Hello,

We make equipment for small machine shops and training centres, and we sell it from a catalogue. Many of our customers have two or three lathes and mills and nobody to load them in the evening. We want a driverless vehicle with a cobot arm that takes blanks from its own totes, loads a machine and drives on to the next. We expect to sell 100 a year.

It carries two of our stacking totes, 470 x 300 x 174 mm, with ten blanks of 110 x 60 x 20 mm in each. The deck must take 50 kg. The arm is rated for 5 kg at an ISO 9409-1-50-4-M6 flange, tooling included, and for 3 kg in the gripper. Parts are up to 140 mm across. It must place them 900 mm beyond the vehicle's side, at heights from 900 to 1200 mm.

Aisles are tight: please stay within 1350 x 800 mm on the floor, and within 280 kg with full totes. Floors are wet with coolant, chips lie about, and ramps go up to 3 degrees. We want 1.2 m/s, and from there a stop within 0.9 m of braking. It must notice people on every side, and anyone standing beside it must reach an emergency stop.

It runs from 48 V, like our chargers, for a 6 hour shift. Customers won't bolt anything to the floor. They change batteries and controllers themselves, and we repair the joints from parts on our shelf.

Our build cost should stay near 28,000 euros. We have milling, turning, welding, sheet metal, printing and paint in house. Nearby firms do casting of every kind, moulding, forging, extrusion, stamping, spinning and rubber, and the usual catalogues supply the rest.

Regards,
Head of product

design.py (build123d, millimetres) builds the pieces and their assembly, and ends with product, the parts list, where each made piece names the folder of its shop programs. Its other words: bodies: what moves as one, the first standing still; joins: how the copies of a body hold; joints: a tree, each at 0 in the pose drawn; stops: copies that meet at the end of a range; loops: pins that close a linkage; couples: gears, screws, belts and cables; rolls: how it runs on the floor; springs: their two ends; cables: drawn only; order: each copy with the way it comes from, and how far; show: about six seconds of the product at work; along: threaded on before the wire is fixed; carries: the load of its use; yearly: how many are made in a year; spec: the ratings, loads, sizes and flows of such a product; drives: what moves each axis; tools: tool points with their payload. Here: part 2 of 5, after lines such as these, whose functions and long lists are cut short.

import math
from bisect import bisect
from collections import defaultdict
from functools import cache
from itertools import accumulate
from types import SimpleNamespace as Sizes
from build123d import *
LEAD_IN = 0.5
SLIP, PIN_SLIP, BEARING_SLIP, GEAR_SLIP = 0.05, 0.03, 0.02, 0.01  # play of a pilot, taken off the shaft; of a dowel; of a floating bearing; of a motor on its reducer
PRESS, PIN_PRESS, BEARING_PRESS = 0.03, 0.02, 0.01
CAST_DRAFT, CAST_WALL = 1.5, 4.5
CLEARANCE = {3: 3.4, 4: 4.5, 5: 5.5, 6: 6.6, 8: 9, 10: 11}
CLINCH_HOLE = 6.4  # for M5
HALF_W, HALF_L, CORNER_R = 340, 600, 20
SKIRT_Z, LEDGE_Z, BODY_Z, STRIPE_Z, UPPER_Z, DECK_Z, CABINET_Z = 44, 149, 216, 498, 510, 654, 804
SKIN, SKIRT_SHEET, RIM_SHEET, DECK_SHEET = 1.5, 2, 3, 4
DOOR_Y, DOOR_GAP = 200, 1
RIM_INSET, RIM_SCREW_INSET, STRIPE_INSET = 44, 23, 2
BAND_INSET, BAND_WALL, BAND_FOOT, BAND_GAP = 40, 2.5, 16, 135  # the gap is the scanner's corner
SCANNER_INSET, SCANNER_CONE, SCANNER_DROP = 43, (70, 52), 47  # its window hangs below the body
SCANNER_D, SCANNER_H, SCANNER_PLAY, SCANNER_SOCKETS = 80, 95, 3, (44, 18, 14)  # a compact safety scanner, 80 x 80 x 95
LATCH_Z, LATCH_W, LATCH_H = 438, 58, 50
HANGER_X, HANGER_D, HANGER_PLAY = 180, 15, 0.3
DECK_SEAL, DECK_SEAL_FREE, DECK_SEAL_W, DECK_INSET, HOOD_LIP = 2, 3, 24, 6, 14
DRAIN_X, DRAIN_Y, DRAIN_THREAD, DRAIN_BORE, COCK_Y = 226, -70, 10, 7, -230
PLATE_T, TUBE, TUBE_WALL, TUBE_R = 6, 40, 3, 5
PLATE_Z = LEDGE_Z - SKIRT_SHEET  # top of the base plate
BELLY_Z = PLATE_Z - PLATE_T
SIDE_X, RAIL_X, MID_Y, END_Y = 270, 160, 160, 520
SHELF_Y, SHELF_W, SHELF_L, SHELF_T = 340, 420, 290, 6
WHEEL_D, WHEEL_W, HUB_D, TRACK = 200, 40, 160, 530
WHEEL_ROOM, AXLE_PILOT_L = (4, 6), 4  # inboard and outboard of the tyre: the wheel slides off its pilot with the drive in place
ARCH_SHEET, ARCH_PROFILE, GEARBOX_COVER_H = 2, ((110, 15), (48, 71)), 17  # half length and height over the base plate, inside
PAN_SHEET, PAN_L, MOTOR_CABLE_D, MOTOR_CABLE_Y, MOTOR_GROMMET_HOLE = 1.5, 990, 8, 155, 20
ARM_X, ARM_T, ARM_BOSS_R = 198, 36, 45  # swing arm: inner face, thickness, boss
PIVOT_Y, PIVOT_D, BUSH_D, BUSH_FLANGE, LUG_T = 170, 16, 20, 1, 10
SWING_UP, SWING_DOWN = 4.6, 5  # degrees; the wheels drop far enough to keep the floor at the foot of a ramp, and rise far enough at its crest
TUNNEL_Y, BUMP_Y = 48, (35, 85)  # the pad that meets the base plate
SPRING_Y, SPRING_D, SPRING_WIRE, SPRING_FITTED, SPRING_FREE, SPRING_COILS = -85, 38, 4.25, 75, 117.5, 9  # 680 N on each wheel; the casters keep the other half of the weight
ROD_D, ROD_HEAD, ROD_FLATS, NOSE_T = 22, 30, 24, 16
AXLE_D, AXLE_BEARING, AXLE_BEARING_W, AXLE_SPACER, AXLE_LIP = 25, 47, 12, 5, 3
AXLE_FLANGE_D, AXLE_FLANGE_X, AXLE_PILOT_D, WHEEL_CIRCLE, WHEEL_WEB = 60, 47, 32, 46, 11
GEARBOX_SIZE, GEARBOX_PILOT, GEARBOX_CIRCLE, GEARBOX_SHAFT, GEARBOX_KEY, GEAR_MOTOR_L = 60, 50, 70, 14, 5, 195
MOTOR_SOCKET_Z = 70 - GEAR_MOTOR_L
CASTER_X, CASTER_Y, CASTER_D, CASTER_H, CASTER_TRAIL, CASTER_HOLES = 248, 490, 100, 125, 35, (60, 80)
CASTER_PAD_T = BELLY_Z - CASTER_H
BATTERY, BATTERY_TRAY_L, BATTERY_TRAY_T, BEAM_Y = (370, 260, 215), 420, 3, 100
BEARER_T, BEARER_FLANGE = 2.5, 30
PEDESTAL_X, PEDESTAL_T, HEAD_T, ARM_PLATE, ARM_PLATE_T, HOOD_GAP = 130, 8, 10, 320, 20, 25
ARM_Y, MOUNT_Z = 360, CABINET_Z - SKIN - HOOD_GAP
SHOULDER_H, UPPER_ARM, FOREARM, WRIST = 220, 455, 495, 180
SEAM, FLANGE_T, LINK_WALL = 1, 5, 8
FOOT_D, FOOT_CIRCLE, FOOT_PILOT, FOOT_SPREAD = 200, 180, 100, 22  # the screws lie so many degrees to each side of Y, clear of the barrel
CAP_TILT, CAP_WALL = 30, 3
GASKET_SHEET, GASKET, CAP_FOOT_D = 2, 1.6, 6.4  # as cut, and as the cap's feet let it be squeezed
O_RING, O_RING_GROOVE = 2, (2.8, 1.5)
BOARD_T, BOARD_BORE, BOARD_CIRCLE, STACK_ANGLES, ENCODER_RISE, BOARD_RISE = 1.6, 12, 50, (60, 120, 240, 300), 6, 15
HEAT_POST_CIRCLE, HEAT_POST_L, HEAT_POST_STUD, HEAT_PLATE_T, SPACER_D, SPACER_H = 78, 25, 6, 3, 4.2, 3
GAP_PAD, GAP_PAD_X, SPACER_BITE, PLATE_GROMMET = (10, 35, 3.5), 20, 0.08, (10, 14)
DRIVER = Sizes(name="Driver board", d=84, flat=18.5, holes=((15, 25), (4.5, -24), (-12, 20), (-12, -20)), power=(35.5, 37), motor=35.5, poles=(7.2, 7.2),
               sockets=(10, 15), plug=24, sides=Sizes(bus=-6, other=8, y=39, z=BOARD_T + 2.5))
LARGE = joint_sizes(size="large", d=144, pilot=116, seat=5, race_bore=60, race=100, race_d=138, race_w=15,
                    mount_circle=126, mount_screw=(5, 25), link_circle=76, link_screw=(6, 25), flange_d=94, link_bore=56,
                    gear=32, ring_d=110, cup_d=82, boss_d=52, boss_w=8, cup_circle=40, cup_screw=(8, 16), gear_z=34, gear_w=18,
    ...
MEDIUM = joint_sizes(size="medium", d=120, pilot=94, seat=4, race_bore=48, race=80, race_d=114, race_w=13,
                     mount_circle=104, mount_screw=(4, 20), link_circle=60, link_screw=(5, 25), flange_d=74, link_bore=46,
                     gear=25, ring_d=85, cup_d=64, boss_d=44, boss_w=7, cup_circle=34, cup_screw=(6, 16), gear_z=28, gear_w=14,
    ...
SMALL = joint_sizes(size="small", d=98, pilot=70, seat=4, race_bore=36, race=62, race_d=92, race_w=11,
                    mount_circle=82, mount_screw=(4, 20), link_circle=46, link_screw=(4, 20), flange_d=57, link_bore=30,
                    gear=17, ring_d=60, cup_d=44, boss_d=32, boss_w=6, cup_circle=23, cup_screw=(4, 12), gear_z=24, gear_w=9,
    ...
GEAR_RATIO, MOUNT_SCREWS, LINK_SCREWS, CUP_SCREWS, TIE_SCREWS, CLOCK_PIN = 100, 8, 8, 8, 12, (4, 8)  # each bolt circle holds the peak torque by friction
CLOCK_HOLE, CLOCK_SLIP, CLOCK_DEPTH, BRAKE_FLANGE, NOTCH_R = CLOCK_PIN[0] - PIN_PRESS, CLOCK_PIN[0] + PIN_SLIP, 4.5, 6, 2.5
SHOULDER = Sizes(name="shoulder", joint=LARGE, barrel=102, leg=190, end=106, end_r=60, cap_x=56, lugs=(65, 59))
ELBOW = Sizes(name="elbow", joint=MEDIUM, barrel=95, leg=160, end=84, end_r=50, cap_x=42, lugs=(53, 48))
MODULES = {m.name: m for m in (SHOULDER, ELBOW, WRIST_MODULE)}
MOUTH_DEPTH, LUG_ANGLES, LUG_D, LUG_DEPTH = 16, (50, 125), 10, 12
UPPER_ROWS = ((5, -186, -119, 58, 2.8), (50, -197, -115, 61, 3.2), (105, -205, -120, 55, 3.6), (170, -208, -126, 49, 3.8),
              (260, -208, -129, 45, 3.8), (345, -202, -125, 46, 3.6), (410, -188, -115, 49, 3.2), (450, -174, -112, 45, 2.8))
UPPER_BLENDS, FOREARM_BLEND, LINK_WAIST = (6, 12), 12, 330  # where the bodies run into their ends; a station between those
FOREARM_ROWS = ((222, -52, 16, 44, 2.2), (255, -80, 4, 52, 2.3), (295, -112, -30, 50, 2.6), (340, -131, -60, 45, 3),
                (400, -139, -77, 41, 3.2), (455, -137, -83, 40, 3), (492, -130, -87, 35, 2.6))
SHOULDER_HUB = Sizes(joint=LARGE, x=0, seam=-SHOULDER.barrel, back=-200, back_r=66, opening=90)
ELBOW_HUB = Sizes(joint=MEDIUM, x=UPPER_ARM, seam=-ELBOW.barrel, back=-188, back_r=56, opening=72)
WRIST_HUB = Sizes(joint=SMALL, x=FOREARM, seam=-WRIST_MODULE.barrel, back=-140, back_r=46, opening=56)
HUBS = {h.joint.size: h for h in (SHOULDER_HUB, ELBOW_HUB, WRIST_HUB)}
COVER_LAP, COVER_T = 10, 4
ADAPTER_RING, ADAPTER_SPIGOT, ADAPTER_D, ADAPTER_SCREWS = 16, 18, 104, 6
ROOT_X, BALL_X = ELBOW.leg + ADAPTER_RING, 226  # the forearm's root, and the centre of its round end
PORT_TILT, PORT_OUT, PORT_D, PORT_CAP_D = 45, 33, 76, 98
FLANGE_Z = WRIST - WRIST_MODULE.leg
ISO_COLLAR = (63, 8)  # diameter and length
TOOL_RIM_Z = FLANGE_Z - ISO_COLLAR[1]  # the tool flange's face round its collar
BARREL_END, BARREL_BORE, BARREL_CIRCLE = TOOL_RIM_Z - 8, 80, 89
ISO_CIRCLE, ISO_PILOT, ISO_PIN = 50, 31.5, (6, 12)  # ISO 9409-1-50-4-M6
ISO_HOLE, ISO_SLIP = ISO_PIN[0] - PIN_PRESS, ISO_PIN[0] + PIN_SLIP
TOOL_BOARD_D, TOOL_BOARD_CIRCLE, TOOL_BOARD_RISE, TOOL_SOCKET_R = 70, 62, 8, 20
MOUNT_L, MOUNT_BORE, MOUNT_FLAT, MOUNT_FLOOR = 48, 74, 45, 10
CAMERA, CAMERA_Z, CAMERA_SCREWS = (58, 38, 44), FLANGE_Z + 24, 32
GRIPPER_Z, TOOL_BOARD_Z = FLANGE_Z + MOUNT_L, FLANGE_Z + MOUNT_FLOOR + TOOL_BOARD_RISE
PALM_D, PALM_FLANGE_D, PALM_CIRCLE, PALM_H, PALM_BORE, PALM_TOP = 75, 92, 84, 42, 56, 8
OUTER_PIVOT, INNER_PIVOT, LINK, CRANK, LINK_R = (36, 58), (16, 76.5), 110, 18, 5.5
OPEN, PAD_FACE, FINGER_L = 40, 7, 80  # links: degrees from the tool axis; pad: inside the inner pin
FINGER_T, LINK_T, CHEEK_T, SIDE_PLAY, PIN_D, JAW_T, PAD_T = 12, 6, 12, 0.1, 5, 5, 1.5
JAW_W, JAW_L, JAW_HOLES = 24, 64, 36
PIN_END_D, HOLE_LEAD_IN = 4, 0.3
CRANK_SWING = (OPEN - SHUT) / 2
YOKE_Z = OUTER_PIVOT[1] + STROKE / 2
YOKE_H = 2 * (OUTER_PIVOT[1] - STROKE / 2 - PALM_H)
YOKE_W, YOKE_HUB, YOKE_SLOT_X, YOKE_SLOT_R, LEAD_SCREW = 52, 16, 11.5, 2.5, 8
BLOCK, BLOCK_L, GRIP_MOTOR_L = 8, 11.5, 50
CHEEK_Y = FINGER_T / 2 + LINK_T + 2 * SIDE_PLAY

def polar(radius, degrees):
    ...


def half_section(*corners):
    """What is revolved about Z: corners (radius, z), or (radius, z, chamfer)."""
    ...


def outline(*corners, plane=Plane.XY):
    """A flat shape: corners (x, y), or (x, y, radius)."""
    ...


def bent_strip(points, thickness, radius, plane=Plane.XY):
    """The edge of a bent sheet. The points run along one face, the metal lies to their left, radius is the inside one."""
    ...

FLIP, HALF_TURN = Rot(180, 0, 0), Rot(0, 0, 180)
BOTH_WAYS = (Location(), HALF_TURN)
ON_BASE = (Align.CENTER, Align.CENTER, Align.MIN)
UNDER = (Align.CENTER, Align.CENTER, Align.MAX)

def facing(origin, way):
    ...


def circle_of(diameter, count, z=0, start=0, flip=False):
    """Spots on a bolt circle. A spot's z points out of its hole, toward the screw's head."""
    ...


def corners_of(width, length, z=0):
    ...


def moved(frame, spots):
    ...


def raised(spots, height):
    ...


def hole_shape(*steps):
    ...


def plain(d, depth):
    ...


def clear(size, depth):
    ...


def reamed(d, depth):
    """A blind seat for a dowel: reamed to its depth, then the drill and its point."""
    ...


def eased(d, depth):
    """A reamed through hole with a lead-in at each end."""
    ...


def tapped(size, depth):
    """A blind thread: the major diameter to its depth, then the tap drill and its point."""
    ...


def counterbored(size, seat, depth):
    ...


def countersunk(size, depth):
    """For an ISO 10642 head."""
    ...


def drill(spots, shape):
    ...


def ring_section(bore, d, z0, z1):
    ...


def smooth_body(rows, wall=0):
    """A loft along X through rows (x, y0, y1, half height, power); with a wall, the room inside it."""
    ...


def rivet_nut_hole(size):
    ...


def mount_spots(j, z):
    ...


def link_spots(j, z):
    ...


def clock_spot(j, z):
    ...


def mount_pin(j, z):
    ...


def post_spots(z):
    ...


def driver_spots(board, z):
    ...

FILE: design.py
@cache
def make_heat_plate():
    """Its tongue lies under a driver's bridge; four aluminium posts lead the heat on, into the end shield."""
    (x, y), ear, tip, side = polar(HEAT_POST_CIRCLE / 2, STACK_ANGLES[0]), 5, GAP_PAD_X + GAP_PAD[0] / 2 + 1, GAP_PAD[1] / 2 + 0.5
    half = ((tip, side, 2), (DRIVER.flat, side, 2), (DRIVER.flat, y - ear, 1), (x + ear, y - ear, 4), (x + ear, y + ear, 4.9), (-x - ear, y + ear, 4.9), (-x - ear, y - ear, 4),
            (-DRIVER.flat, y - ear, 1))
    with BuildPart() as plate:
        extrude(outline(*half, *((a, -b, radius) for a, b, radius in reversed(half))), HEAT_PLATE_T, dir=(0, 0, 1))
        drill([Pos(0, 0, HEAT_PLATE_T)], plain(PLATE_GROMMET[1], HEAT_PLATE_T))
        drill(post_spots(HEAT_PLATE_T), clear(5, HEAT_PLATE_T))
        drill(driver_spots(DRIVER, HEAT_PLATE_T), plain(SPACER_D, HEAT_PLATE_T))
    return plate.part


@cache
def make_gap_pad():
    """Drawn free; the board squeezes it to the spacers' height."""
    with BuildPart() as pad:
        Box(*GAP_PAD, align=ON_BASE)
    return pad.part


# ---------------------------------------------------------------- Modules


def turned_about_x(*corners):
    return Solid.revolve(outline(*corners), 360, Axis.X)


def joint_frames(m):
    """Where a module's two cartridges lie: that of the barrel, and that of the leg."""
    return Plane((-m.barrel, 0, 0), x_dir=(0, 0, 1), z_dir=(1, 0, 0)).location, Pos(0, 0, -m.leg)


def cap_plane(m, offset=0):
    normal = polar(1, CAP_TILT)
    return Plane((m.cap_x, 0, 0), x_dir=(0, 1, 0), z_dir=(normal[0], 0, normal[1])).offset(offset)


def lug_spots(m):
    """The cap's four screws, on the oblique face."""
    points = [polar(radius, side * angle) for radius, angle in zip(m.lugs, LUG_ANGLES) for side in (1, -1)]
    return [facing((m.cap_x - z * math.tan(math.radians(CAP_TILT)), y, z), cap_plane(m).z_dir) for z, y in points]


def barrel_body(m, wall=0, start=None):
    """The barrel with its tapered, rounded end; the cap is cut from it."""
    r, start = m.joint.d / 2, m.joint.collar - m.barrel if start is None else start
    return turned_about_x((start, 0), (start, r - wall), (0.35 * m.end, r - wall, 2.2 * r - wall), (m.end - wall, m.end_r - wall, r / 4 - wall), (m.end - wall, 0))


def leg_body(m, wall=0, start=None):
    r, start = m.joint.d / 2 - wall, m.joint.collar - m.leg if start is None else start
    return Solid.revolve(outline((0, start), (r, start), (r, -0.65 * m.joint.d, 300), (r - 3, 0), (0, 0), plane=Plane.XZ), 360, Axis.Z)


@cache
def module_skin(name):
    m = MODULES[name]
    with BuildPart() as skin:
        add(barrel_body(m))
        add(leg_body(m))
        fillet(skin.edges().filter_by(GeomType.BSPLINE), m.joint.d / 8)
    return skin.part


@cache
def module_room(name):
    """What the core leaves free, between the two mouths and the cap."""
    m, j = MODULES[name], MODULES[name].joint
    rim = j.collar + MOUTH_DEPTH
    step = j.d / 2 - CAST_WALL - j.pilot / 2
    with BuildPart() as room:
        add(barrel_body(m, CAST_WALL, rim + step - m.barrel))
        add(leg_body(m, CAST_WALL, rim + step - m.leg))
        with Locations(*raised(joint_frames(m), rim)):
            Cone(j.pilot / 2, j.d / 2 - CAST_WALL, step, align=ON_BASE)
        drill(raised(lug_spots(m), 8), plain(LUG_D, LUG_DEPTH + 8))
    return room.part


def mouth_bore(j):
    return half_section((0, j.collar), (j.pilot / 2 + LEAD_IN, j.collar), (j.pilot / 2, j.collar + LEAD_IN), (j.pilot / 2, j.collar + MOUTH_DEPTH), (0, j.collar + MOUTH_DEPTH))


@cache
def make_module_housing(name):
    m, j = MODULES[name], MODULES[name].joint
    with BuildPart() as housing:
        add(module_skin(name))
        split(bisect_by=cap_plane(m), keep=Keep.BOTTOM)
        add(module_room(name), mode=Mode.SUBTRACT)
        for frame in joint_frames(m):
            drill([frame], Solid.revolve(mouth_bore(j), 360, Axis.Z))
            drill(moved(frame, mount_spots(j, j.collar)), tapped(j.mount_screw[0], 12))
            drill(moved(frame, mount_pin(j, j.collar)), reamed(CLOCK_HOLE, CLOCK_DEPTH))
        drill(lug_spots(m), tapped(3, 7.5))
    return housing.part


@cache
def make_module_cap(name):
    m = MODULES[name]
    with BuildPart() as cap:
        add(barrel_body(m, CAP_WALL), mode=Mode.ADD)
        drill(raised(lug_spots(m), 60), plain(LUG_D, 62))
        room = cap.part
        add(barrel_body(m), mode=Mode.REPLACE)
        add(room, mode=Mode.SUBTRACT)
        split(bisect_by=cap_plane(m, GASKET), keep=Keep.TOP)
        with Locations(*lug_spots(m)):
            Cylinder(CAP_FOOT_D / 2, GASKET, align=ON_BASE)
        drill(raised(lug_spots(m), 60), counterbored(3, 60 - GASKET - 2.5, 60))
        with Locations(facing((m.end, 0, 0), (1, 0, 0))):
            Cylinder(0.7 * m.end_r, 1.2, mode=Mode.SUBTRACT)  # the round field in its end
    return cap.part


@cache
def make_cap_gasket(name):
    m = MODULES[name]
    edge = cap_plane(m).to_local_coords(section(barrel_body(m), cap_plane(m), mode=Mode.PRIVATE).face())
    lugs = [cap_plane(m).to_local_coords(spot.position) for spot in lug_spots(m)]
    with BuildPart() as gasket:
        with BuildSketch():
            add(edge)
            add(Face(edge.outer_wire().offset_2d(-CAST_WALL)), mode=Mode.SUBTRACT)
            with Locations(*lugs):
                Circle(LUG_D / 2)
                Circle(CAP_FOOT_D / 2 + 0.2, mode=Mode.SUBTRACT)
        extrude(amount=GASKET_SHEET)
    return gasket.part


# ---------------------------------------------------------------- Links


def hub_frame(hub):
    """The frame of the cartridge that bolts to this hub."""
    return Plane((hub.x, hub.seam, 0), x_dir=(1, 0, 0), z_dir=(0, 1, 0)).location


def hub_body(hub, wall=0):
    """The bowl at a link's end; with a wall, the room in it."""
    r, depth = hub.joint.d / 2, hub.back - hub.seam
    front, back = (-FLANGE_T - LINK_WALL, depth + COVER_T + 7) if wall else (-SEAM, depth)
    corners = (0, front), (r - wall, front, 5)[:3 if wall else 2], (r - wall, 0.4 * depth, 1.5 * r), (hub.back_r - wall, back, 6 if wall else r / 5), (0, back)
    return hub_frame(hub) * Solid.revolve(outline(*corners, plane=Plane.XZ), 360, Axis.Z)


def cover_frame(hub):
    """On the cover's seat, facing out."""
    return hub_frame(hub) * Pos(0, 0, hub.back - hub.seam + COVER_T) * FLIP


def cover_spots(d):
    return circle_of(d + COVER_LAP + 2, 4, 0, 45)


def seat_ring(hub):
    return cover_frame(hub) * Solid.make_cylinder(hub.opening / 2 + COVER_LAP + 3, 19, Plane.XY.offset(-7))


def link_seat(j):
    """The recess for the output flange, and the way for the cables."""
    r = j.flange_d / 2
    return half_section((0, -SEAM), (r + LEAD_IN, -SEAM), (r, -SEAM - LEAD_IN), (r, -FLANGE_T), (j.link_bore / 2, -FLANGE_T),
                        (j.link_bore / 2, -FLANGE_T - LINK_WALL), (0, -FLANGE_T - LINK_WALL))


def bolt_to_output(j, frame=Location()):
    """Cuts what every link has where it meets a joint's output."""
    drill([frame], Solid.revolve(link_seat(j), 360, Axis.Z))
    drill(moved(frame, link_spots(j, -FLANGE_T - LINK_WALL)), clear(j.link_screw[0], LINK_WALL))
    drill(moved(frame, clock_spot(j, -FLANGE_T - LINK_WALL)), plain(CLOCK_PIN[0] + 0.1, LINK_WALL))


def machine_hub(hub):
    bolt_to_output(hub.joint, hub_frame(hub))
    drill(raised([cover_frame(hub)], 12), plain(hub.opening + 2 * COVER_LAP + 1, 12))
    drill([cover_frame(hub)], plain(hub.opening, 7))
    drill(moved(cover_frame(hub), cover_spots(hub.opening)), plain(3, 7))


def junction(skin, far):
    """The edges in which a link's body runs into its near or its far end."""
    short = skin.edges().filter_by(GeomType.BSPLINE).filter_by(lambda edge: edge.bounding_box().size.X < LARGE.d)
    return short.filter_by(lambda edge: (edge.center().X > LINK_WAIST) == far)


@cache
def upper_arm_skin():
    with BuildPart() as skin:
        add([smooth_body(UPPER_ROWS), hub_body(SHOULDER_HUB), hub_body(ELBOW_HUB)])
        for far, radius in zip((False, True), UPPER_BLENDS):
            fillet(junction(skin, far), radius)
    return skin.part


@cache
def upper_arm_room():
    with BuildPart() as room:
        add(smooth_body(UPPER_ROWS, CAST_WALL))
        add([seat_ring(SHOULDER_HUB), seat_ring(ELBOW_HUB)], mode=Mode.SUBTRACT)
        add([hub_body(SHOULDER_HUB, CAST_WALL), hub_body(ELBOW_HUB, CAST_WALL)])
    return room.part


@cache
def make_upper_arm():
    with BuildPart() as arm:
        add(upper_arm_skin())
        add(upper_arm_room(), mode=Mode.SUBTRACT)
        machine_hub(SHOULDER_HUB)
        machine_hub(ELBOW_HUB)
    return arm.part


ROOT_FRAME = Plane((ELBOW.leg, 0, 0), x_dir=(0, 1, 0), z_dir=(-1, 0, 0)).location  # J4's cartridge, seen from the forearm
PORT_FRAME = Pos(BALL_X, 0, 0) * Plane((0, 0, 0), x_dir=(0, 0, 1), z_dir=(*polar(1, PORT_TILT), 0)).offset(PORT_OUT).location


def root_body(r, start, port_depth):
    """The forearm's round root, cut off obliquely for its cap."""
    with BuildPart() as root:
        with BuildSketch():
            with BuildLine():
                Polyline((BALL_X + r, 0), (start, 0), (start, r), (BALL_X, r))
                CenterArc((BALL_X, 0), r, 0, 90)
            make_face()
        revolve(axis=Axis.X)
        split(bisect_by=Plane(PORT_FRAME).offset(-port_depth), keep=Keep.BOTTOM)
    return root.part


def adapter_spots(radius):
    """Radial screws, in the frame of J4."""
    angles = [(k + 0.5) * 360 / ADAPTER_SCREWS for k in range(ADAPTER_SCREWS)]
    return [facing((*polar(radius, a), -ADAPTER_RING - ADAPTER_SPIGOT / 2), (*polar(1, a), 0)) for a in angles]


@cache
def forearm_skin():
    with BuildPart() as skin:
        add([smooth_body(FOREARM_ROWS), root_body(MEDIUM.d / 2, ROOT_X, 0), hub_body(WRIST_HUB)])
        for far in (False, True):
            fillet(junction(skin, far), FOREARM_BLEND)
    return skin.part


@cache
def forearm_room():
    with BuildPart() as room:
        add(smooth_body(FOREARM_ROWS, CAST_WALL))
        add(seat_ring(WRIST_HUB), mode=Mode.SUBTRACT)
        add([root_body(MEDIUM.d / 2 - CAST_WALL, ROOT_X + ADAPTER_SPIGOT + 2, 7), hub_body(WRIST_HUB, CAST_WALL)])
    return room.part


@cache
def make_forearm():
    with BuildPart() as arm:
        add(forearm_skin())
        add(forearm_room(), mode=Mode.SUBTRACT)
        machine_hub(WRIST_HUB)
        drill([ROOT_FRAME * Pos(0, 0, -ADAPTER_RING)], hole_shape((ADAPTER_D / 2 + LEAD_IN, 0), (ADAPTER_D / 2, -LEAD_IN), (ADAPTER_D / 2, -ADAPTER_SPIGOT - 2)))
        drill(moved(ROOT_FRAME, adapter_spots(MEDIUM.d / 2)), countersunk(5, 9))
        drill([PORT_FRAME], plain(PORT_D, 7))
        drill(moved(PORT_FRAME, cover_spots(PORT_D)), plain(3, 7))
    return arm.part


@cache
def make_cover(opening, d, crown):
    """A round, crowned cover with a spigot for its opening, and a groove for its O-ring."""
    spigot, (wide, deep) = opening / 2 - 0.3, O_RING_GROOVE
    with BuildPart() as cover:
        with BuildSketch(Plane.XZ) as half:
            with BuildLine():
                Polyline((0, 1), (opening / 2 - 3, 1), (opening / 2 - 3, -3), (spigot, -3), (spigot, deep), (spigot + wide, deep), (spigot + wide, 0), (d / 2, 0), (d / 2, COVER_T))
                TangentArc((0, COVER_T + crown), (d / 2, COVER_T), tangent=(1, 0))
                Line((0, 1), (0, COVER_T + crown))
            make_face()
            fillet(half.vertices().sort_by_distance((d / 2, COVER_T, 0))[0], 1.5)
        revolve(axis=Axis.Z)
        drill(raised(cover_spots(opening), 10), counterbored(3, 8, 10))
    return cover.part


def make_link_cover(j_size):
    """On the far side of each hub"""
    return make_cover(HUBS[j_size].opening, HUBS[j_size].opening + 2 * COVER_LAP, 1)


def make_forearm_cap():
    return make_cover(PORT_D, PORT_CAP_D, 4)


@cache
def make_forearm_adapter():
    r, spigot, end, floor = MEDIUM.d / 2, ADAPTER_D / 2 - SLIP, -ADAPTER_RING - ADAPTER_SPIGOT, -FLANGE_T - LINK_WALL
    with BuildPart() as adapter:
        revolve(half_section((0, -SEAM), (r, -SEAM, LEAD_IN), (r, -ADAPTER_RING), (spigot, -ADAPTER_RING), (spigot, end, LEAD_IN), (spigot - 8, end, LEAD_IN),
                             (spigot - 8, floor), (0, floor)), Axis.Z)
        bolt_to_output(MEDIUM)
        drill(adapter_spots(spigot), plain(5, 9))
    return adapter.part


FOOT_H = SHOULDER_H - SHOULDER.leg
FOOT_TOP = HOOD_GAP + SKIN - FOOT_H  # flush with the cabinet


def foot_spots(z):
    return [Pos(*polar(FOOT_CIRCLE / 2, way * 90 + side * FOOT_SPREAD), z) for way in (1, -1) for side in (1, -1)]


def foot_pin(z):
    return Pos(FOOT_CIRCLE / 2, 0, z)


@cache
def make_foot():
    """In the frame of J1; it stands in a hole of the hood."""
    floor = -FLANGE_T - LINK_WALL
    with BuildPart() as foot:
        revolve(half_section((0, -SEAM), (LARGE.d / 2, -SEAM, LEAD_IN), (LARGE.d / 2, FOOT_TOP), (FOOT_D / 2, FOOT_TOP, 1), (FOOT_D / 2, -FOOT_H, LEAD_IN),
                             (FOOT_PILOT / 2 - SLIP, -FOOT_H), (FOOT_PILOT / 2 - SLIP, -FOOT_H - 4, LEAD_IN), (45, -FOOT_H - 4, LEAD_IN), (45, floor), (0, floor)), Axis.Z)
        bolt_to_output(LARGE)
        drill(foot_spots(FOOT_TOP), counterbored(8, 9, FOOT_H + FOOT_TOP))
        drill([foot_pin(-FOOT_H) * FLIP], reamed(ISO_SLIP, ISO_PIN[1] / 2 + 1))
    return foot.part


# ---------------------------------------------------------------- End of the arm


def barrel_spots(z):
    return circle_of(BARREL_CIRCLE, 6, z)


def iso_spots(z):
    return circle_of(ISO_CIRCLE, 4, z, 45)


def tool_board_spots(z):
    return circle_of(TOOL_BOARD_CIRCLE, 3, z, 30)


def barrel_pin(z):
    return circle_of(BARREL_CIRCLE, 1, z, 30)


def palm_pin(z):
    return circle_of(PALM_CIRCLE, 1, z)


def palm_spots(z):
    return circle_of(PALM_CIRCLE, 4, z, 45)


CAMERA_FRAME = Plane((0, MOUNT_FLAT, CAMERA_Z), x_dir=(1, 0, 0), z_dir=(0, 1, 0)).location
CAMERA_SPOTS = [Pos(side * CAMERA_SCREWS / 2, 0, 0) for side in (-1, 1)]


@cache
def make_end_barrel():
    r, floor = SMALL.d / 2, FLANGE_T + LINK_WALL
    with BuildPart() as barrel:
        revolve(half_section((0, SEAM), (r, SEAM, LEAD_IN), (r, BARREL_END, LEAD_IN), (BARREL_BORE / 2, BARREL_END, LEAD_IN), (BARREL_BORE / 2, floor), (0, floor)), Axis.Z)
        bolt_to_output(SMALL, FLIP)
        drill(barrel_spots(BARREL_END), tapped(3, 8))
        drill(barrel_pin(BARREL_END), reamed(CLOCK_HOLE, CLOCK_DEPTH))
    return barrel.part


@cache
def make_tool_board():
    """In the camera mount, where its sockets lie open until the gripper goes on"""
    with BuildPart() as board:
        revolve(ring_section(24, TOOL_BOARD_D, 0, BOARD_T), Axis.Z)
        with Locations((0, 0, BOARD_T)):
            with PolarLocations(TOOL_SOCKET_R, 3, 0, 270):  # trunk, camera and gripper
                Box(7, 14, 6, align=(Align.MIN, Align.CENTER, Align.MIN))
        drill(tool_board_spots(BOARD_T), plain(3.2, BOARD_T))
    return board.part


@cache
def make_tool_flange():
    """ISO 9409-1-50-4-M6."""
    r, spigot, back = SMALL.d / 2, (BARREL_BORE - SLIP) / 2, BARREL_END - 3
    with BuildPart() as flange:
        revolve(half_section((ISO_PILOT / 2, back, LEAD_IN), (spigot, back, LEAD_IN), (spigot, BARREL_END), (r, BARREL_END), (r, TOOL_RIM_Z, LEAD_IN),
                             (ISO_COLLAR[0] / 2, TOOL_RIM_Z), (ISO_COLLAR[0] / 2, FLANGE_Z, LEAD_IN), (ISO_PILOT / 2, FLANGE_Z, LEAD_IN)), Axis.Z)
        drill(barrel_spots(TOOL_RIM_Z), counterbored(3, 3.5, TOOL_RIM_Z - BARREL_END))
        drill(barrel_pin(TOOL_RIM_Z), plain(CLOCK_SLIP, TOOL_RIM_Z - BARREL_END))
        drill(iso_spots(FLANGE_Z), plain(6, FLANGE_Z - back))
        drill(circle_of(ISO_CIRCLE, 1, FLANGE_Z), plain(ISO_HOLE, FLANGE_Z - back))
    return flange.part


@cache
def make_camera_mount():
    r, spigot, floor = SMALL.d / 2, (ISO_PILOT - SLIP) / 2, FLANGE_Z + MOUNT_FLOOR
    with BuildPart() as mount:
        revolve(half_section((12, FLANGE_Z - 5), (spigot, FLANGE_Z - 5, LEAD_IN), (spigot, FLANGE_Z), (r, FLANGE_Z, LEAD_IN), (r, GRIPPER_Z, 2),
                             (MOUNT_BORE / 2, GRIPPER_Z, LEAD_IN), (MOUNT_BORE / 2, floor), (12, floor, LEAD_IN)), Axis.Z)
        with Locations(CAMERA_FRAME):
            Box(2 * r, 2 * MOUNT_L, 10, align=ON_BASE, mode=Mode.SUBTRACT)
        drill(iso_spots(floor), clear(6, MOUNT_FLOOR))
        drill(circle_of(ISO_CIRCLE, 1, floor), plain(ISO_PIN[0] + 0.1, MOUNT_FLOOR))
        drill(tool_board_spots(floor), plain(3, MOUNT_FLOOR))
        drill(palm_spots(GRIPPER_Z), tapped(4, 9))
        drill(palm_pin(GRIPPER_Z), reamed(CLOCK_HOLE, CLOCK_DEPTH))
        drill(moved(CAMERA_FRAME, CAMERA_SPOTS), plain(3, 14))
        drill([CAMERA_FRAME], plain(10, 10))  # the camera's cable
    return mount.part


@cache
def make_wrist_camera():
    """It lies on z = 0 and looks along -Y."""
    width, high, length = CAMERA
    with BuildPart() as camera:
        Box(width, length, high, align=ON_BASE)
        fillet(camera.edges().filter_by(Axis.Y).group_by(Axis.Z)[-1], 12)
        fillet(camera.faces().sort_by(Axis.Y)[-1].edges().filter_by(lambda e: e.center().Z > 1), 3)
        drill(raised(CAMERA_SPOTS, high), counterbored(3, high - 5, high))
    return camera.part


@cache
def make_camera_window():
    with BuildPart() as window:
        with BuildSketch(Plane.XZ.offset(CAMERA[2] / 2)):
            with Locations((0, CAMERA[1] - 13)):
                SlotOverall(34, 12)
        extrude(amount=1)
    return window.part


# ---------------------------------------------------------------- Gripper: z runs outward from its flange
CHEEK_SCREWS, CHEEK_PINS = [Pos(x, 0, 0) for x in (-14, 14)], [Pos(x, 0, 0) for x in (-22, 22)]
GRIP_MOTOR_SCREWS = [Pos(x, 0, 0) for x in (-13, 13)]
KNUCKLE = (OUTER_PIVOT[0] - INNER_PIVOT[0], OUTER_PIVOT[1] - INNER_PIVOT[1])
CRANK_PIN = polar(CRANK, 180 - CRANK_SWING + OPEN)
JAW_X = JAW_T + PAD_T - PAD_FACE
JAW_FRAME = Plane((JAW_X, FINGER_L - JAW_L / 2, FINGER_T / 2), x_dir=(0, 0, 1), z_dir=(-1, 0, 0)).location
JAW_SPOTS = [Pos(0, side * JAW_HOLES / 2, 0) for side in (-1, 1)]
RUNNING_HOLE, PRESSED_HOLE, PIN_END_HOLE, BUSH_SEAT = PIN_D + PIN_SLIP, PIN_D - PIN_PRESS, PIN_END_D - PIN_PRESS, PIN_D + 2
LINK_BUSH_L, FINGER_BUSH_L = 5, 10


def cheek_spots(z):
    return [side * Pos(0, CHEEK_Y + CHEEK_T / 2, z) * spot * FLIP for side in BOTH_WAYS for spot in CHEEK_SCREWS]


def cheek_pins(z):
    return [side * Pos(0, CHEEK_Y + CHEEK_T / 2, z) * spot for side in BOTH_WAYS for spot in CHEEK_PINS]

@cache
def make_palm():
    r, spigot, roof = PALM_D / 2, (MOUNT_BORE - SLIP) / 2, PALM_H - PALM_TOP
    with BuildPart() as palm:
        revolve(half_section((PALM_BORE / 2, -3, LEAD_IN), (spigot, -3, LEAD_IN), (spigot, 0), (PALM_FLANGE_D / 2, 0), (PALM_FLANGE_D / 2, 6, 1), (r, 6),
                             (r, PALM_H, 3), (8, PALM_H, LEAD_IN), (8, roof, LEAD_IN), (PALM_BORE / 2, roof)), Axis.Z)
        drill(palm_spots(6), clear(4, 6))
        drill(palm_pin(6), plain(CLOCK_SLIP, 6))
        drill(cheek_spots(roof), clear(4, PALM_TOP))
        drill(cheek_pins(PALM_H), reamed(CLOCK_HOLE, CLOCK_DEPTH))
        drill(moved(Pos(0, 0, PALM_H), GRIP_MOTOR_SCREWS), counterbored(3, 3.5, PALM_TOP))
    return palm.part


@cache
def make_cheek():
    """Drawn flat: Y is the gripper's z. Two dowels in its foot set the gap between the cheeks, and bring their pivots into line."""
    (outer_x, outer_z), (inner_x, inner_z) = OUTER_PIVOT, INNER_PIVOT
    half = (28, PALM_H), (outer_x + 12, outer_z - 1, 9), (inner_x + 6, inner_z + 9, 10)
    with BuildPart() as cheek:
        extrude(outline(*half, *((-x, *rest) for x, *rest in reversed(half))), CHEEK_T, dir=(0, 0, 1))
        drill([Pos(side * x, z, CHEEK_T) for side in (-1, 1) for x, z in (OUTER_PIVOT, INNER_PIVOT)], eased(PRESSED_HOLE, CHEEK_T))
        drill([facing((spot.position.X, PALM_H, CHEEK_T / 2), (0, -1, 0)) for spot in CHEEK_SCREWS], tapped(4, 9))
        drill([facing((spot.position.X, PALM_H, CHEEK_T / 2), (0, -1, 0)) for spot in CHEEK_PINS], reamed(CLOCK_SLIP, CLOCK_DEPTH))
    return cheek.part


@cache
def make_inner_link():
    with BuildPart() as link:
        with BuildSketch():
            SlotCenterPoint((0, LINK / 2), (0, 0), 2 * LINK_R)
        extrude(amount=LINK_T)
        drill([Pos(0, 0, LINK_T)], eased(BUSH_SEAT, LINK_T))
        drill([Pos(0, LINK, LINK_T)], eased(PIN_END_HOLE, LINK_T))
    return link.part


@cache
def make_outer_link():
    """A bell crank: the yoke pulls its short arm."""
    with BuildPart() as link:
        with BuildSketch() as plan:
            SlotCenterPoint((0, LINK / 2), (0, 0), 2 * LINK_R)
            SlotCenterPoint(Vector(CRANK_PIN) / 2, CRANK_PIN, 2 * LINK_R)
            Circle(LINK_R + 2.5)
            fillet(plan.vertices().filter_by(lambda v: abs(math.hypot(v.X, v.Y) - LINK_R - 2.5) < 1e-3), 3.5)
        extrude(amount=LINK_T)
        drill([Pos(0, 0, LINK_T)], eased(BUSH_SEAT, LINK_T))
        drill([Pos(0, LINK, LINK_T), Pos(*CRANK_PIN, LINK_T)], eased(PIN_END_HOLE, LINK_T))
    return link.part


@cache
def make_link_pin():
    """A pair of links is pressed onto its ends, up to the shoulders, which set the side play of what runs between."""
    half, r, end = FINGER_T / 2 + SIDE_PLAY, PIN_D / 2, PIN_END_D / 2
    with BuildPart() as pin:
        revolve(half_section((0, -half - LINK_T), (end, -half - LINK_T, 0.4), (end, -half), (r, -half), (r, half), (end, half), (end, half + LINK_T, 0.4), (0, half + LINK_T)), Axis.Z)
    return pin.part


@cache
def make_finger():
    """Its origin is the inner link's pin."""
    x, z = KNUCKLE
    with BuildPart() as finger:
        extrude(outline((-6.5, -3, 5), (x + 1, z - 10, 6), (x + 9, z + 1, 6), (11, 14, 20), (8, FINGER_L, 4), (JAW_X, FINGER_L), (JAW_X, 12, 3), (-6.5, 6, 3)), FINGER_T, dir=(0, 0, 1))
        drill([Pos(0, 0, FINGER_T), Pos(x, z, FINGER_T)], eased(BUSH_SEAT, FINGER_T))
        drill(moved(JAW_FRAME, JAW_SPOTS), plain(3, 13))
    return finger.part


@cache
def make_jaw():
    with BuildPart() as jaw:
        with BuildSketch():
            RectangleRounded(JAW_W, JAW_L, 3)
        extrude(amount=JAW_T)
        drill(raised(JAW_SPOTS, JAW_T), countersunk(3, JAW_T))
    return jaw.part


@cache
def make_pad():
    with BuildPart() as pad:
        with BuildSketch():
            RectangleRounded(JAW_W, JAW_L, 3)
        extrude(amount=PAD_T)
    return pad.part


def yoke_plan():
    """Its hub slides between the cheeks, its arms between the links."""
    quarter = (YOKE_W / 2, FINGER_T / 2), (YOKE_HUB / 2, FINGER_T / 2, 3.2), (YOKE_HUB / 2, CHEEK_Y - SIDE_PLAY)
    half = *quarter, *((-x, *rest) for x, *rest in reversed(quarter))
    return outline(*half, *((-x, -y, *rest) for x, y, *rest in half))


@cache
def make_yoke():
    with BuildPart() as yoke:
        extrude(yoke_plan(), YOKE_H / 2, both=True)
        drill([Pos(0, 0, YOKE_H / 2)], plain(LEAD_SCREW, YOKE_H))
        with BuildSketch(Plane.XZ):
            with Locations((YOKE_W / 2, 0), (-YOKE_W / 2, 0)):
                RectangleRounded(YOKE_W - 2 * YOKE_SLOT_X, BLOCK + SLIP, YOKE_SLOT_R)
        extrude(amount=CHEEK_Y, both=True, mode=Mode.SUBTRACT)
    return yoke.part


@cache
def make_slide_block():
    with BuildPart() as block:
        Box(BLOCK, BLOCK, BLOCK_L)
        drill([Pos(0, 0, BLOCK_L / 2)], plain(RUNNING_HOLE, BLOCK_L))
    return block.part


@cache
def make_grip_motor():
    """A flat motor behind a planetary gearhead."""
    with BuildPart() as motor:
        revolve(half_section((0, 0), (18, 0), (18, -26), (22.5, -26), (22.5, -GRIP_MOTOR_L, 1), (0, -GRIP_MOTOR_L)), Axis.Z)
        Cylinder(8 - SLIP / 2, 3, align=ON_BASE)
        drill([Pos(0, 0, 3)], plain(LEAD_SCREW + 0.1, 15))
        drill(GRIP_MOTOR_SCREWS, plain(3, 7))
    return motor.part


LEAD_SCREW_END = YOKE_Z + YOKE_H / 2 - PALM_H + PALM_TOP


@cache
def make_lead_screw():
    with BuildPart() as screw:
        revolve(half_section((0, -11.9), (LEAD_SCREW / 2, -11.9), (LEAD_SCREW / 2, LEAD_SCREW_END, 0.8), (0, LEAD_SCREW_END)), Axis.Z)
    return screw.part


# ---------------------------------------------------------------- Frame
TOP_TUBE_Z = STRIPE_Z - TUBE / 2
CROSS_L, POST_L = 2 * SIDE_X - TUBE, STRIPE_Z - TUBE - PLATE_Z
AXLE_Z, ARM_MID = WHEEL_D / 2, ARM_X + ARM_T / 2
LUG_X = (ARM_X - BUSH_FLANGE - 0.5 - LUG_T, ARM_X + ARM_T + BUSH_FLANGE + 0.5)
BAND_X, BAND_Y = HALF_W - BAND_INSET, HALF_L - BAND_INSET
SIDE_BAND_SCREWS, END_BAND_SCREWS = (-520, -380, -240, -150, 150, 240, 390), (-130, 0, 130, 260)
BAND_SPOTS = [Pos(BAND_X + BAND_FOOT / 2, y, 0) for y in SIDE_BAND_SCREWS] + [Pos(x, -BAND_Y - BAND_FOOT / 2, 0) for x in END_BAND_SCREWS]
CORNER_FRAME = Pos(SCANNER_INSET - HALF_W, SCANNER_INSET - HALF_L, 0) * Rot(0, 0, -45)  # -Y looks out of the corner
CORNER_WALL_FRAME, SCANNER_FRAME = (Pos(0, 0, z) * CORNER_FRAME for z in (LEDGE_Z, BODY_Z + RIM_SHEET))
CORNER_BACK, CORNER_W, CORNER_FOOT, BRACKET_FOOT = 65, 128, 38, 30
SCANNER_BODY_H, SCANNER_SOCKET_Y = SCANNER_H - SCANNER_DROP - RIM_SHEET, 22
CORNER_SPOTS = [Pos(x, 39, 0) for x in (-38, 38)]
BRACKET_SPOTS = [Pos(x, SCANNER_D / 2 + 20, 0) for x in (-28, 28)]
SCANNER_SPOTS = [facing((x, SCANNER_D / 2, z), (0, 1, 0)) for x in (-16, 16) for z in (16, 36)]
CASTERS = [Pos(a * CASTER_X, b * CASTER_Y, CASTER_H) for a in (-1, 1) for b in (-1, 1)]
SHELF_SPOTS = corners_of(2 * RAIL_X, SHELF_L - 30)
BATTERY_SPOTS = corners_of(BATTERY[0] + 26, 130)
TOP_PLATE_SCREWS = (-420, -80, 100)  # the pedestal's bolts hold its rear
PEDESTAL_SPOTS = [Pos(x, y, 0) for x in (-70, 70) for y in (MID_Y, END_Y)]
BEARER_Y = (-END_Y, -MID_Y)
BEARER_SCREWS = (-250, 0, 250)
RIM_SPOTS = [Pos(side * (HALF_W - RIM_SCREW_INSET), -DOOR_Y - 22, 0) for side in (-1, 1)]  # reached through the doors
HANGER_SPOTS = [Pos(side * HANGER_X, RIM_SCREW_INSET - HALF_L, 0) for side in (-1, 1)]
WELD_PLAY = 2  # over the screw's size, in holes that meet a weldment
CONTROLLER_FRAME, CONTROLLER = Pos(-238, ARM_Y, UPPER_Z) * Rot(0, 0, 90), (330, 140, 200)  # in line with its hatch
SLOT_X = ((TRACK - WHEEL_W) / 2 - WHEEL_ROOM[0], (TRACK + WHEEL_W) / 2 + WHEEL_ROOM[1])
PAN_W = 2 * RAIL_X - TUBE - 2
PAN_SPOTS = corners_of(PAN_W - 24, 2 * MID_Y + 20) + corners_of(PAN_W - 24, PAN_L - 30)
MOTOR_CABLE_SPOTS = [Pos(side * (ARM_X + MOTOR_SOCKET_Z), MOTOR_CABLE_Y, 0) for side in (1, -1)]
ROD_SPOTS = [Pos(side * ARM_MID, SPRING_Y, 0) for side in (1, -1)]


def both(spots):
    """The spots, and the same again after half a turn about the carrier's middle."""
    return [way * spot for way in BOTH_WAYS for spot in spots]


def at_height(spots, z):
    return moved(Pos(0, 0, z), spots)


def unit_spots(size, z=0):
    """The ears of a boxed unit: four screws, or two on a small one."""
    return corners_of(size[0] + 14, size[1] - 24, z) if size[1] > 80 else [Pos(side * (size[0] / 2 + 7), 0, z) for side in (-1, 1)]


@cache
def make_base_plate():
    slot_x, slot_end = SLOT_X
    with BuildPart() as plate:
        with BuildSketch(Plane.XY.offset(BELLY_Z)):
            RectangleRounded(2 * HALF_W - 12, 2 * HALF_L - 12, CORNER_R)
            with Locations(*both([Pos((slot_x + slot_end) / 2, 0)])):
                RectangleRounded(slot_end - slot_x, WHEEL_D + 8, 8, mode=Mode.SUBTRACT)
            Rectangle(TRACK, 2 * TUNNEL_Y, mode=Mode.SUBTRACT)  # room for the gear motors
            with Locations(*ROD_SPOTS):
                SlotOverall(ROD_D + 12, ROD_D + 2, rotation=90, mode=Mode.SUBTRACT)
            with Locations(*both([Pos(0, SHELF_Y)])):
                RectangleRounded(230, 270, 30, mode=Mode.SUBTRACT)  # for lightness, under the floor pan
        extrude(amount=PLATE_T)
        drill(at_height(both(BAND_SPOTS + moved(CORNER_FRAME, CORNER_SPOTS)) + PAN_SPOTS, PLATE_Z), plain(5, PLATE_T))
        drill(at_height(MOTOR_CABLE_SPOTS, PLATE_Z), plain(MOTOR_GROMMET_HOLE + 6, PLATE_T))
        drill([Pos(DRAIN_X, COCK_Y, PLATE_Z)], plain(DRAIN_THREAD, PLATE_T))
        drill([caster * spot for caster in CASTERS for spot in corners_of(*CASTER_HOLES, CASTER_PAD_T + PLATE_T)], clear(8, PLATE_T))
    return plate.part


@cache
def make_floor_pan():
    """Bedded in sealant between the floor rails; it shuts the bay against chips and coolant from below."""
    with BuildPart() as pan:
        with BuildSketch():
            RectangleRounded(PAN_W, PAN_L, 8)
        extrude(amount=PAN_SHEET)
        drill(at_height(PAN_SPOTS, PAN_SHEET), clear(5, PAN_SHEET))
        drill(at_height(MOTOR_CABLE_SPOTS, PAN_SHEET), plain(MOTOR_GROMMET_HOLE, PAN_SHEET))
    return pan.part


ARCH = [(-ARCH_PROFILE[0][0], 0), *((-y, z) for y, z in ARCH_PROFILE), *ARCH_PROFILE[::-1], (ARCH_PROFILE[0][0], 0)]
ARCH_W = SLOT_X[1] - SLOT_X[0] + 2 * ARCH_SHEET
GEARBOX_COVER_L = SLOT_X[0] - ARCH_SHEET - RAIL_X - TUBE / 2


@cache
def make_wheel_arch():
    with BuildPart() as arch:
        extrude(bent_strip(ARCH, ARCH_SHEET, ARCH_SHEET, Plane.YZ), ARCH_W / 2, both=True)
    return arch.part


@cache
def make_arch_wall():
    with BuildPart() as wall:
        extrude(outline(ARCH[0], *((*corner, ARCH_SHEET) for corner in ARCH[1:-1]), ARCH[-1]), ARCH_SHEET, dir=(0, 0, 1))
    return wall.part


@cache
def make_gearbox_cover():
    """Over the swing arm's boss, from the floor rail to the wheel arch."""
    half = TUNNEL_Y + 2
    with BuildPart() as cover:
        extrude(bent_strip([(-half, 0), (-half, GEARBOX_COVER_H), (half, GEARBOX_COVER_H), (half, 0)], ARCH_SHEET, ARCH_SHEET, Plane.YZ), GEARBOX_COVER_L / 2, both=True)
    return cover.part


@cache
def make_caster_pad():
    with BuildPart() as pad:
        with BuildSketch():
            RectangleRounded(CASTER_HOLES[0] + 24, CASTER_HOLES[1] + 24, 10)
            Circle(26, mode=Mode.SUBTRACT)
        extrude(amount=CASTER_PAD_T)
        drill(corners_of(*CASTER_HOLES, CASTER_PAD_T), plain(8, CASTER_PAD_T))
    return pad.part


def square_tube(length, holes=(), hole=None):
    """Along Y, about its middle; the holes are in its top."""
    with BuildPart() as tube:
        with BuildSketch(Plane.XZ):
            RectangleRounded(TUBE, TUBE, TUBE_R)
            RectangleRounded(TUBE - 2 * TUBE_WALL, TUBE - 2 * TUBE_WALL, TUBE_R - TUBE_WALL, mode=Mode.SUBTRACT)
        extrude(amount=length / 2, both=True)
        if holes:
            drill([Pos(0, y, TUBE / 2) for y in holes], hole)
    return tube.part


@cache
def make_floor_rail():
    return square_tube(2 * END_Y - TUBE, sorted({way * SHELF_Y + spot.position.Y for way in (-1, 1) for spot in SHELF_SPOTS}), rivet_nut_hole(5))


@cache
def make_top_rail():
    return square_tube(2 * END_Y + TUBE, TOP_PLATE_SCREWS, rivet_nut_hole(6))


@cache
def make_cross_tube():
    """The larger holes below let a nut and its socket in."""
    hole = hole_shape((CLEARANCE[10] / 2, 0), (CLEARANCE[10] / 2, -TUBE / 2), (12.5, -TUBE / 2), (12.5, -TUBE))
    return square_tube(CROSS_L, {spot.position.X for spot in PEDESTAL_SPOTS}, hole)


@cache
def make_battery_beam():
    return square_tube(2 * RAIL_X + TUBE + 20)


@cache
def make_end_post():
    return square_tube(POST_L)


@cache
def make_door_post():
    return square_tube(POST_L, [LATCH_Z - PLATE_Z - POST_L / 2], rivet_nut_hole(6))


@cache
def make_pivot_lug():
    high = BELLY_Z - AXLE_Z
    with BuildPart() as lug:
        extrude(outline((-32, high), (-17, -18, 16), (17, -18, 16), (32, high)), LUG_T, dir=(0, 0, 1))
        drill([Pos(0, 0, LUG_T)], plain(PIVOT_D, LUG_T))
    return lug.part


TOP_PLATE_SPOTS = [Pos(side * SIDE_X, y, 0) for side in (-1, 1) for y in TOP_PLATE_SCREWS]
BEARER_FEET = [Pos(x, y - BEARER_FLANGE / 2 - BEARER_T, 0) for y in BEARER_Y for x in BEARER_SCREWS]
DECK_SCREWS = [side * (HALF_W - DECK_INSET - DECK_SEAL_W / 2) for side in (-1, 1)]  # in the width of the deck's seal, so that the tray has no holes
BEARER_HEADS = [Pos(x, y + BEARER_FLANGE / 2, 0) for y in BEARER_Y for x in DECK_SCREWS]


@cache
def make_top_plate():
    """Its dark edge is the stripe round the body."""
    thick = UPPER_Z - STRIPE_Z
    with BuildPart() as plate:
        with BuildSketch(Plane.XY.offset(STRIPE_Z)):
            RectangleRounded(2 * (HALF_W - STRIPE_INSET), 2 * (HALF_L - STRIPE_INSET), CORNER_R - STRIPE_INSET)
            for y, width, length in ((-SHELF_Y - 10, 480, 290), (0, 480, 260), (ARM_Y - 20, 200, 270)):
                with Locations((0, y)):
                    RectangleRounded(width, length, 30, mode=Mode.SUBTRACT)
        extrude(amount=thick)
        drill(at_height(TOP_PLATE_SPOTS, UPPER_Z), plain(6 + WELD_PLAY, thick))
        drill(at_height(both(RIM_SPOTS + HANGER_SPOTS), UPPER_Z), plain(6, thick))
        drill(at_height(PEDESTAL_SPOTS, UPPER_Z), clear(10, thick))
        drill(at_height(BEARER_FEET, UPPER_Z), plain(5, thick))
        drill(moved(CONTROLLER_FRAME, unit_spots(CONTROLLER)), plain(4, thick))
    return plate.part


HEAD_Z = MOUNT_Z - ARM_PLATE_T - HEAD_T
PEDESTAL_POST_L = HEAD_Z - UPPER_Z - PEDESTAL_T
ARM_PLATE_SPOTS = corners_of(2 * PEDESTAL_X, 150)
HOOD_SPOTS = corners_of(ARM_PLATE - 40, ARM_PLATE - 40)


@cache
def make_pedestal_foot():
    with BuildPart() as foot:
        with BuildSketch():
            with Locations((0, (MID_Y + END_Y) / 2)):
                RectangleRounded(ARM_PLATE, END_Y - MID_Y + 50, 15)
                RectangleRounded(200, END_Y - MID_Y - 60, 30, mode=Mode.SUBTRACT)
        extrude(amount=PEDESTAL_T)
        drill(at_height(PEDESTAL_SPOTS, PEDESTAL_T), clear(10, PEDESTAL_T))
    return foot.part


@cache
def make_pedestal_post():
    return square_tube(PEDESTAL_POST_L)


@cache
def make_pedestal_head():
    with BuildPart() as head:
        with BuildSketch():
            RectangleRounded(ARM_PLATE, ARM_PLATE, 15)
            RectangleRounded(210, 210, 30, mode=Mode.SUBTRACT)
        extrude(amount=HEAD_T)
        drill(at_height(ARM_PLATE_SPOTS, HEAD_T), plain(10, HEAD_T))
    return head.part


@cache
def make_arm_plate():
    with BuildPart() as plate:
        with BuildSketch():
            RectangleRounded(ARM_PLATE, ARM_PLATE, 15)
        extrude(amount=-ARM_PLATE_T)
        drill([Location()], hole_shape((FOOT_PILOT / 2 + LEAD_IN, 0), (FOOT_PILOT / 2, -LEAD_IN), (FOOT_PILOT / 2, -ARM_PLATE_T)))
        drill(ARM_PLATE_SPOTS, clear(10, ARM_PLATE_T))
        drill(foot_spots(0), plain(8, ARM_PLATE_T))
        drill([foot_pin(0)], reamed(ISO_HOLE, ISO_PIN[1] / 2))
        drill(HOOD_SPOTS, tapped(5, 12))
    return plate.part


DECK_TOP = DECK_Z - DECK_SHEET - DECK_SEAL
BEARER_H = DECK_TOP - DECK_SHEET - UPPER_Z


@cache
def make_deck_bearer():
    with BuildPart() as bearer:
        extrude(bent_strip([(-BEARER_FLANGE - BEARER_T, 0), (0, 0), (0, BEARER_H - BEARER_T), (BEARER_FLANGE, BEARER_H - BEARER_T)], BEARER_T, BEARER_T, Plane.YZ),
                HALF_W - DECK_INSET, both=True)
        drill([Pos(x, -BEARER_FLANGE / 2 - BEARER_T, BEARER_T) for x in BEARER_SCREWS], clear(5, BEARER_T))
        drill([Pos(x, BEARER_FLANGE / 2, BEARER_H) for x in DECK_SCREWS], plain(CLINCH_HOLE, BEARER_T))
        drill([facing((x, 0, BEARER_H / 2), (0, 1, 0)) for x in (-210, -70, 70, 210)], plain(80, BEARER_T))
    return bearer.part


@cache
def make_battery_tray():
    half = BATTERY[1] / 2 + 2 * BATTERY_TRAY_T + 1
    with BuildPart() as tray:
        extrude(bent_strip([(-half, 22), (-half, 0), (half, 0), (half, 22)], BATTERY_TRAY_T, BATTERY_TRAY_T, Plane.YZ), BATTERY_TRAY_L / 2, both=True)
        drill(at_height(BATTERY_SPOTS, BATTERY_TRAY_T), rivet_nut_hole(6))
        drill(at_height(ROD_SPOTS, BATTERY_TRAY_T), plain(ROD_HEAD + 4, BATTERY_TRAY_T))  # the stop rods go in past it
    return tray.part


# ---------------------------------------------------------------- Running gear; drawn on the axle's line, z outward
# The two drives mirror each other and pivot on one line, so that driving and braking change both wheels' loads alike.
DRIVE_FRAME = Plane((ARM_X, 0, AXLE_Z), x_dir=(0, 1, 0), z_dir=(1, 0, 0)).location
HANDS = tuple(zip(BOTH_WAYS, (1, -1)))
NOSE_Y = BELLY_Z - SPRING_FITTED - AXLE_Z
LIP_Z, LIP_D, AXLE_SEAT = ARM_T - AXLE_LIP, AXLE_BEARING - 6, AXLE_BEARING - BEARING_PRESS
INNER_BEARING_Z = LIP_Z - 2 * AXLE_BEARING_W - AXLE_SPACER
BUMP_ANGLE, DROOP_ANGLE = math.radians(SWING_UP), math.radians(SWING_DOWN)
BUMP_TOP = (BELLY_Z - AXLE_Z) * math.cos(BUMP_ANGLE) - (PIVOT_Y - TUNNEL_Y) * math.sin(BUMP_ANGLE)
ROD_L = (PLATE_Z - AXLE_Z + (PIVOT_Y - SPRING_Y + ROD_HEAD / 2) * math.sin(DROOP_ANGLE)) / math.cos(DROOP_ANGLE) - NOSE_Y  # its head lands on the base plate
PIN_Z = (LUG_X[0] - ARM_X, LUG_X[1] + LUG_T - ARM_X)


def rod_spot(hand):
    return facing((hand * SPRING_Y, NOSE_Y, ARM_T / 2), (0, 1, 0))


def gearbox_spots(z):
    return circle_of(GEARBOX_CIRCLE, 4, z, 45)


def wheel_spots(z):
    return circle_of(WHEEL_CIRCLE, 6, z, 30)


def swing_arm_outline():
    r, nose, floor = ARM_BOSS_R, SPRING_Y - 22, NOSE_Y - NOSE_T
    return outline((nose, NOSE_Y, 4), (nose, floor, 4), (30, floor, 40), (PIVOT_Y + 21, -18, 17), (PIVOT_Y + 21, 20, 17), (BUMP_Y[1] + 30, 20, 30), (BUMP_Y[1], BUMP_TOP, 15),
                   (BUMP_Y[0], BUMP_TOP, 11), (r - 18, r, 8), (-r + 10, r, 12), (-r, 10, 30), (-r, NOSE_Y, 12))


@cache
def make_swing_arm():
    """Both bearings and the gearbox's pilot lie in one bore."""
    pilot, seat = (GEARBOX_PILOT + SLIP) / 2, AXLE_SEAT / 2
    with BuildPart() as arm:
        extrude(swing_arm_outline(), ARM_T, dir=(0, 0, 1))
        revolve(half_section((0, 0), (pilot + LEAD_IN, 0), (pilot, LEAD_IN), (pilot, INNER_BEARING_Z + 0.5), (seat, INNER_BEARING_Z + 0.5), (seat, LIP_Z),
                             (LIP_D / 2, LIP_Z), (LIP_D / 2, ARM_T), (0, ARM_T)), Axis.Z, mode=Mode.SUBTRACT)
        drill([Pos(PIVOT_Y, 0, ARM_T)], plain(BUSH_D, ARM_T))
        drill(gearbox_spots(ARM_T), counterbored(5, 14, ARM_T))
        drill([rod_spot(1)], plain(10, NOSE_T))
    return arm.part


@cache
def make_right_swing_arm():
    with BuildPart() as arm:
        add(make_swing_arm())
        mirror(about=Plane.YZ, mode=Mode.REPLACE)
    return arm.part


@cache
def make_bearing_spacer():
    r = AXLE_BEARING / 2 - 2 * SLIP
    with BuildPart() as spacer:
        revolve(half_section((LIP_D / 2, 0, 0.3), (r, 0, 0.3), (r, AXLE_SPACER, 0.3), (LIP_D / 2, AXLE_SPACER, 0.3)), Axis.Z)
    return spacer.part


@cache
def make_pivot_bush():
    r = (BUSH_D + PRESS) / 2
    with BuildPart() as bush:
        revolve(half_section((PIVOT_D / 2, -BUSH_FLANGE, 0.3), (14, -BUSH_FLANGE), (14, 0), (r, 0), (r, 15, LEAD_IN), (PIVOT_D / 2, 15, 0.3)), Axis.Z)
    return bush.part


@cache
def make_pivot_pin():
    r, (head, clip) = (PIVOT_D - SLIP) / 2, PIN_Z
    with BuildPart() as pin:
        revolve(half_section((0, head - 5), (r, head - 5, 1), (r, head - 1.5), (6, head - 1.5), (6, head - 0.2), (r, head - 0.2), (r, clip), (11, clip), (11, clip + 4, LEAD_IN), (0, clip + 4)), Axis.Z)
    return pin.part


@cache
def make_stop_rod():
    """Guides the spring, and stops the wheel's drop."""
    with BuildPart() as rod:
        revolve(half_section((0, -NOSE_T), (5, -NOSE_T, 1), (5, -3), (3.9, -3), (3.9, 0), (ROD_D / 2, 0), (ROD_D / 2, ROD_L), (ROD_HEAD / 2, ROD_L), (ROD_HEAD / 2, ROD_L + 8, 1), (0, ROD_L + 8)), Axis.Z)
        with Locations(*both([Pos(ROD_HEAD / 2, 0, ROD_L + 8)])):
            Box(ROD_HEAD - ROD_FLATS, ROD_HEAD, 6, align=UNDER, mode=Mode.SUBTRACT)
    return rod.part


def keyed(d, reach, width):
    with BuildSketch() as shape:
        Circle(d / 2)
        Rectangle(reach, width, align=(Align.MIN, Align.CENTER))
    return shape.sketch


KEYWAY = GEARBOX_SHAFT / 2 + 2.3  # DIN 6885


@cache
def make_axle():
    r, clip, end = (AXLE_D + BEARING_PRESS) / 2, INNER_BEARING_Z, AXLE_FLANGE_X + AXLE_PILOT_L
    bore, pilot = GEARBOX_SHAFT / 2, (AXLE_PILOT_D - SLIP) / 2
    with BuildPart() as axle:
        revolve(half_section((bore, clip - 3.3, LEAD_IN), (r, clip - 3.3, LEAD_IN), (r, clip - 1.3), (11.95, clip - 1.3), (11.95, clip), (r, clip), (r, LIP_Z), (15.5, LIP_Z), (15.5, ARM_T + 2),
                             (AXLE_FLANGE_D / 2, ARM_T + 2, LEAD_IN), (AXLE_FLANGE_D / 2, AXLE_FLANGE_X, LEAD_IN), (pilot, AXLE_FLANGE_X), (pilot, end, LEAD_IN), (bore, end, LEAD_IN)), Axis.Z)
        extrude(keyed(GEARBOX_SHAFT, KEYWAY, GEARBOX_KEY), end, mode=Mode.SUBTRACT)
        drill(wheel_spots(AXLE_FLANGE_X), plain(6, AXLE_FLANGE_X - ARM_T - 2))
    return axle.part


WHEEL_Z = (TRACK - WHEEL_W) / 2 - ARM_X


@cache
def make_wheel_hub():
    r, rim, outer, web = (HUB_D - SLIP) / 2, HUB_D / 2 - 8, WHEEL_Z + WHEEL_W, AXLE_FLANGE_X + WHEEL_WEB
    with BuildPart() as hub:
        revolve(half_section((AXLE_PILOT_D / 2, AXLE_FLANGE_X, LEAD_IN), (r, WHEEL_Z, 1), (r, outer, 1), (rim, outer, 1), (rim, web),
                             (AXLE_PILOT_D / 2, web, LEAD_IN)), Axis.Z)
        drill(wheel_spots(web), clear(6, WHEEL_WEB))
    return hub.part


@cache
def make_tyre():
    with BuildPart() as tyre:
        revolve(outline((HUB_D / 2, 0), (WHEEL_D / 2, 0, 5), (WHEEL_D / 2, WHEEL_W, 5), (HUB_D / 2, WHEEL_W), plane=Plane.XZ), Axis.Z)
    return tyre.part


@cache
def make_wheel_motor():
    with BuildPart() as motor:
        revolve(ring_section(LIP_D, GEARBOX_PILOT, 0, INNER_BEARING_Z), Axis.Z)
        Cylinder(GEARBOX_SIZE / 2, 70, align=UNDER)
        for start, length in ((0, 10), (70, GEAR_MOTOR_L - 70)):
            with BuildSketch(Plane.XY.offset(-start)):
                RectangleRounded(GEARBOX_SIZE, GEARBOX_SIZE, 5)
            extrude(amount=-length)
        with Locations((GEARBOX_SIZE / 2, 0, MOTOR_SOCKET_Z)):
            Box(20, 24, 30)  # socket
        drill([Location()], hole_shape((GEARBOX_SHAFT / 2 + 0.05, 0), (GEARBOX_SHAFT / 2 + 0.05, -15), (10.1, -15), (10.1, -25)))
        drill(gearbox_spots(0), plain(5, 10))
    return motor.part
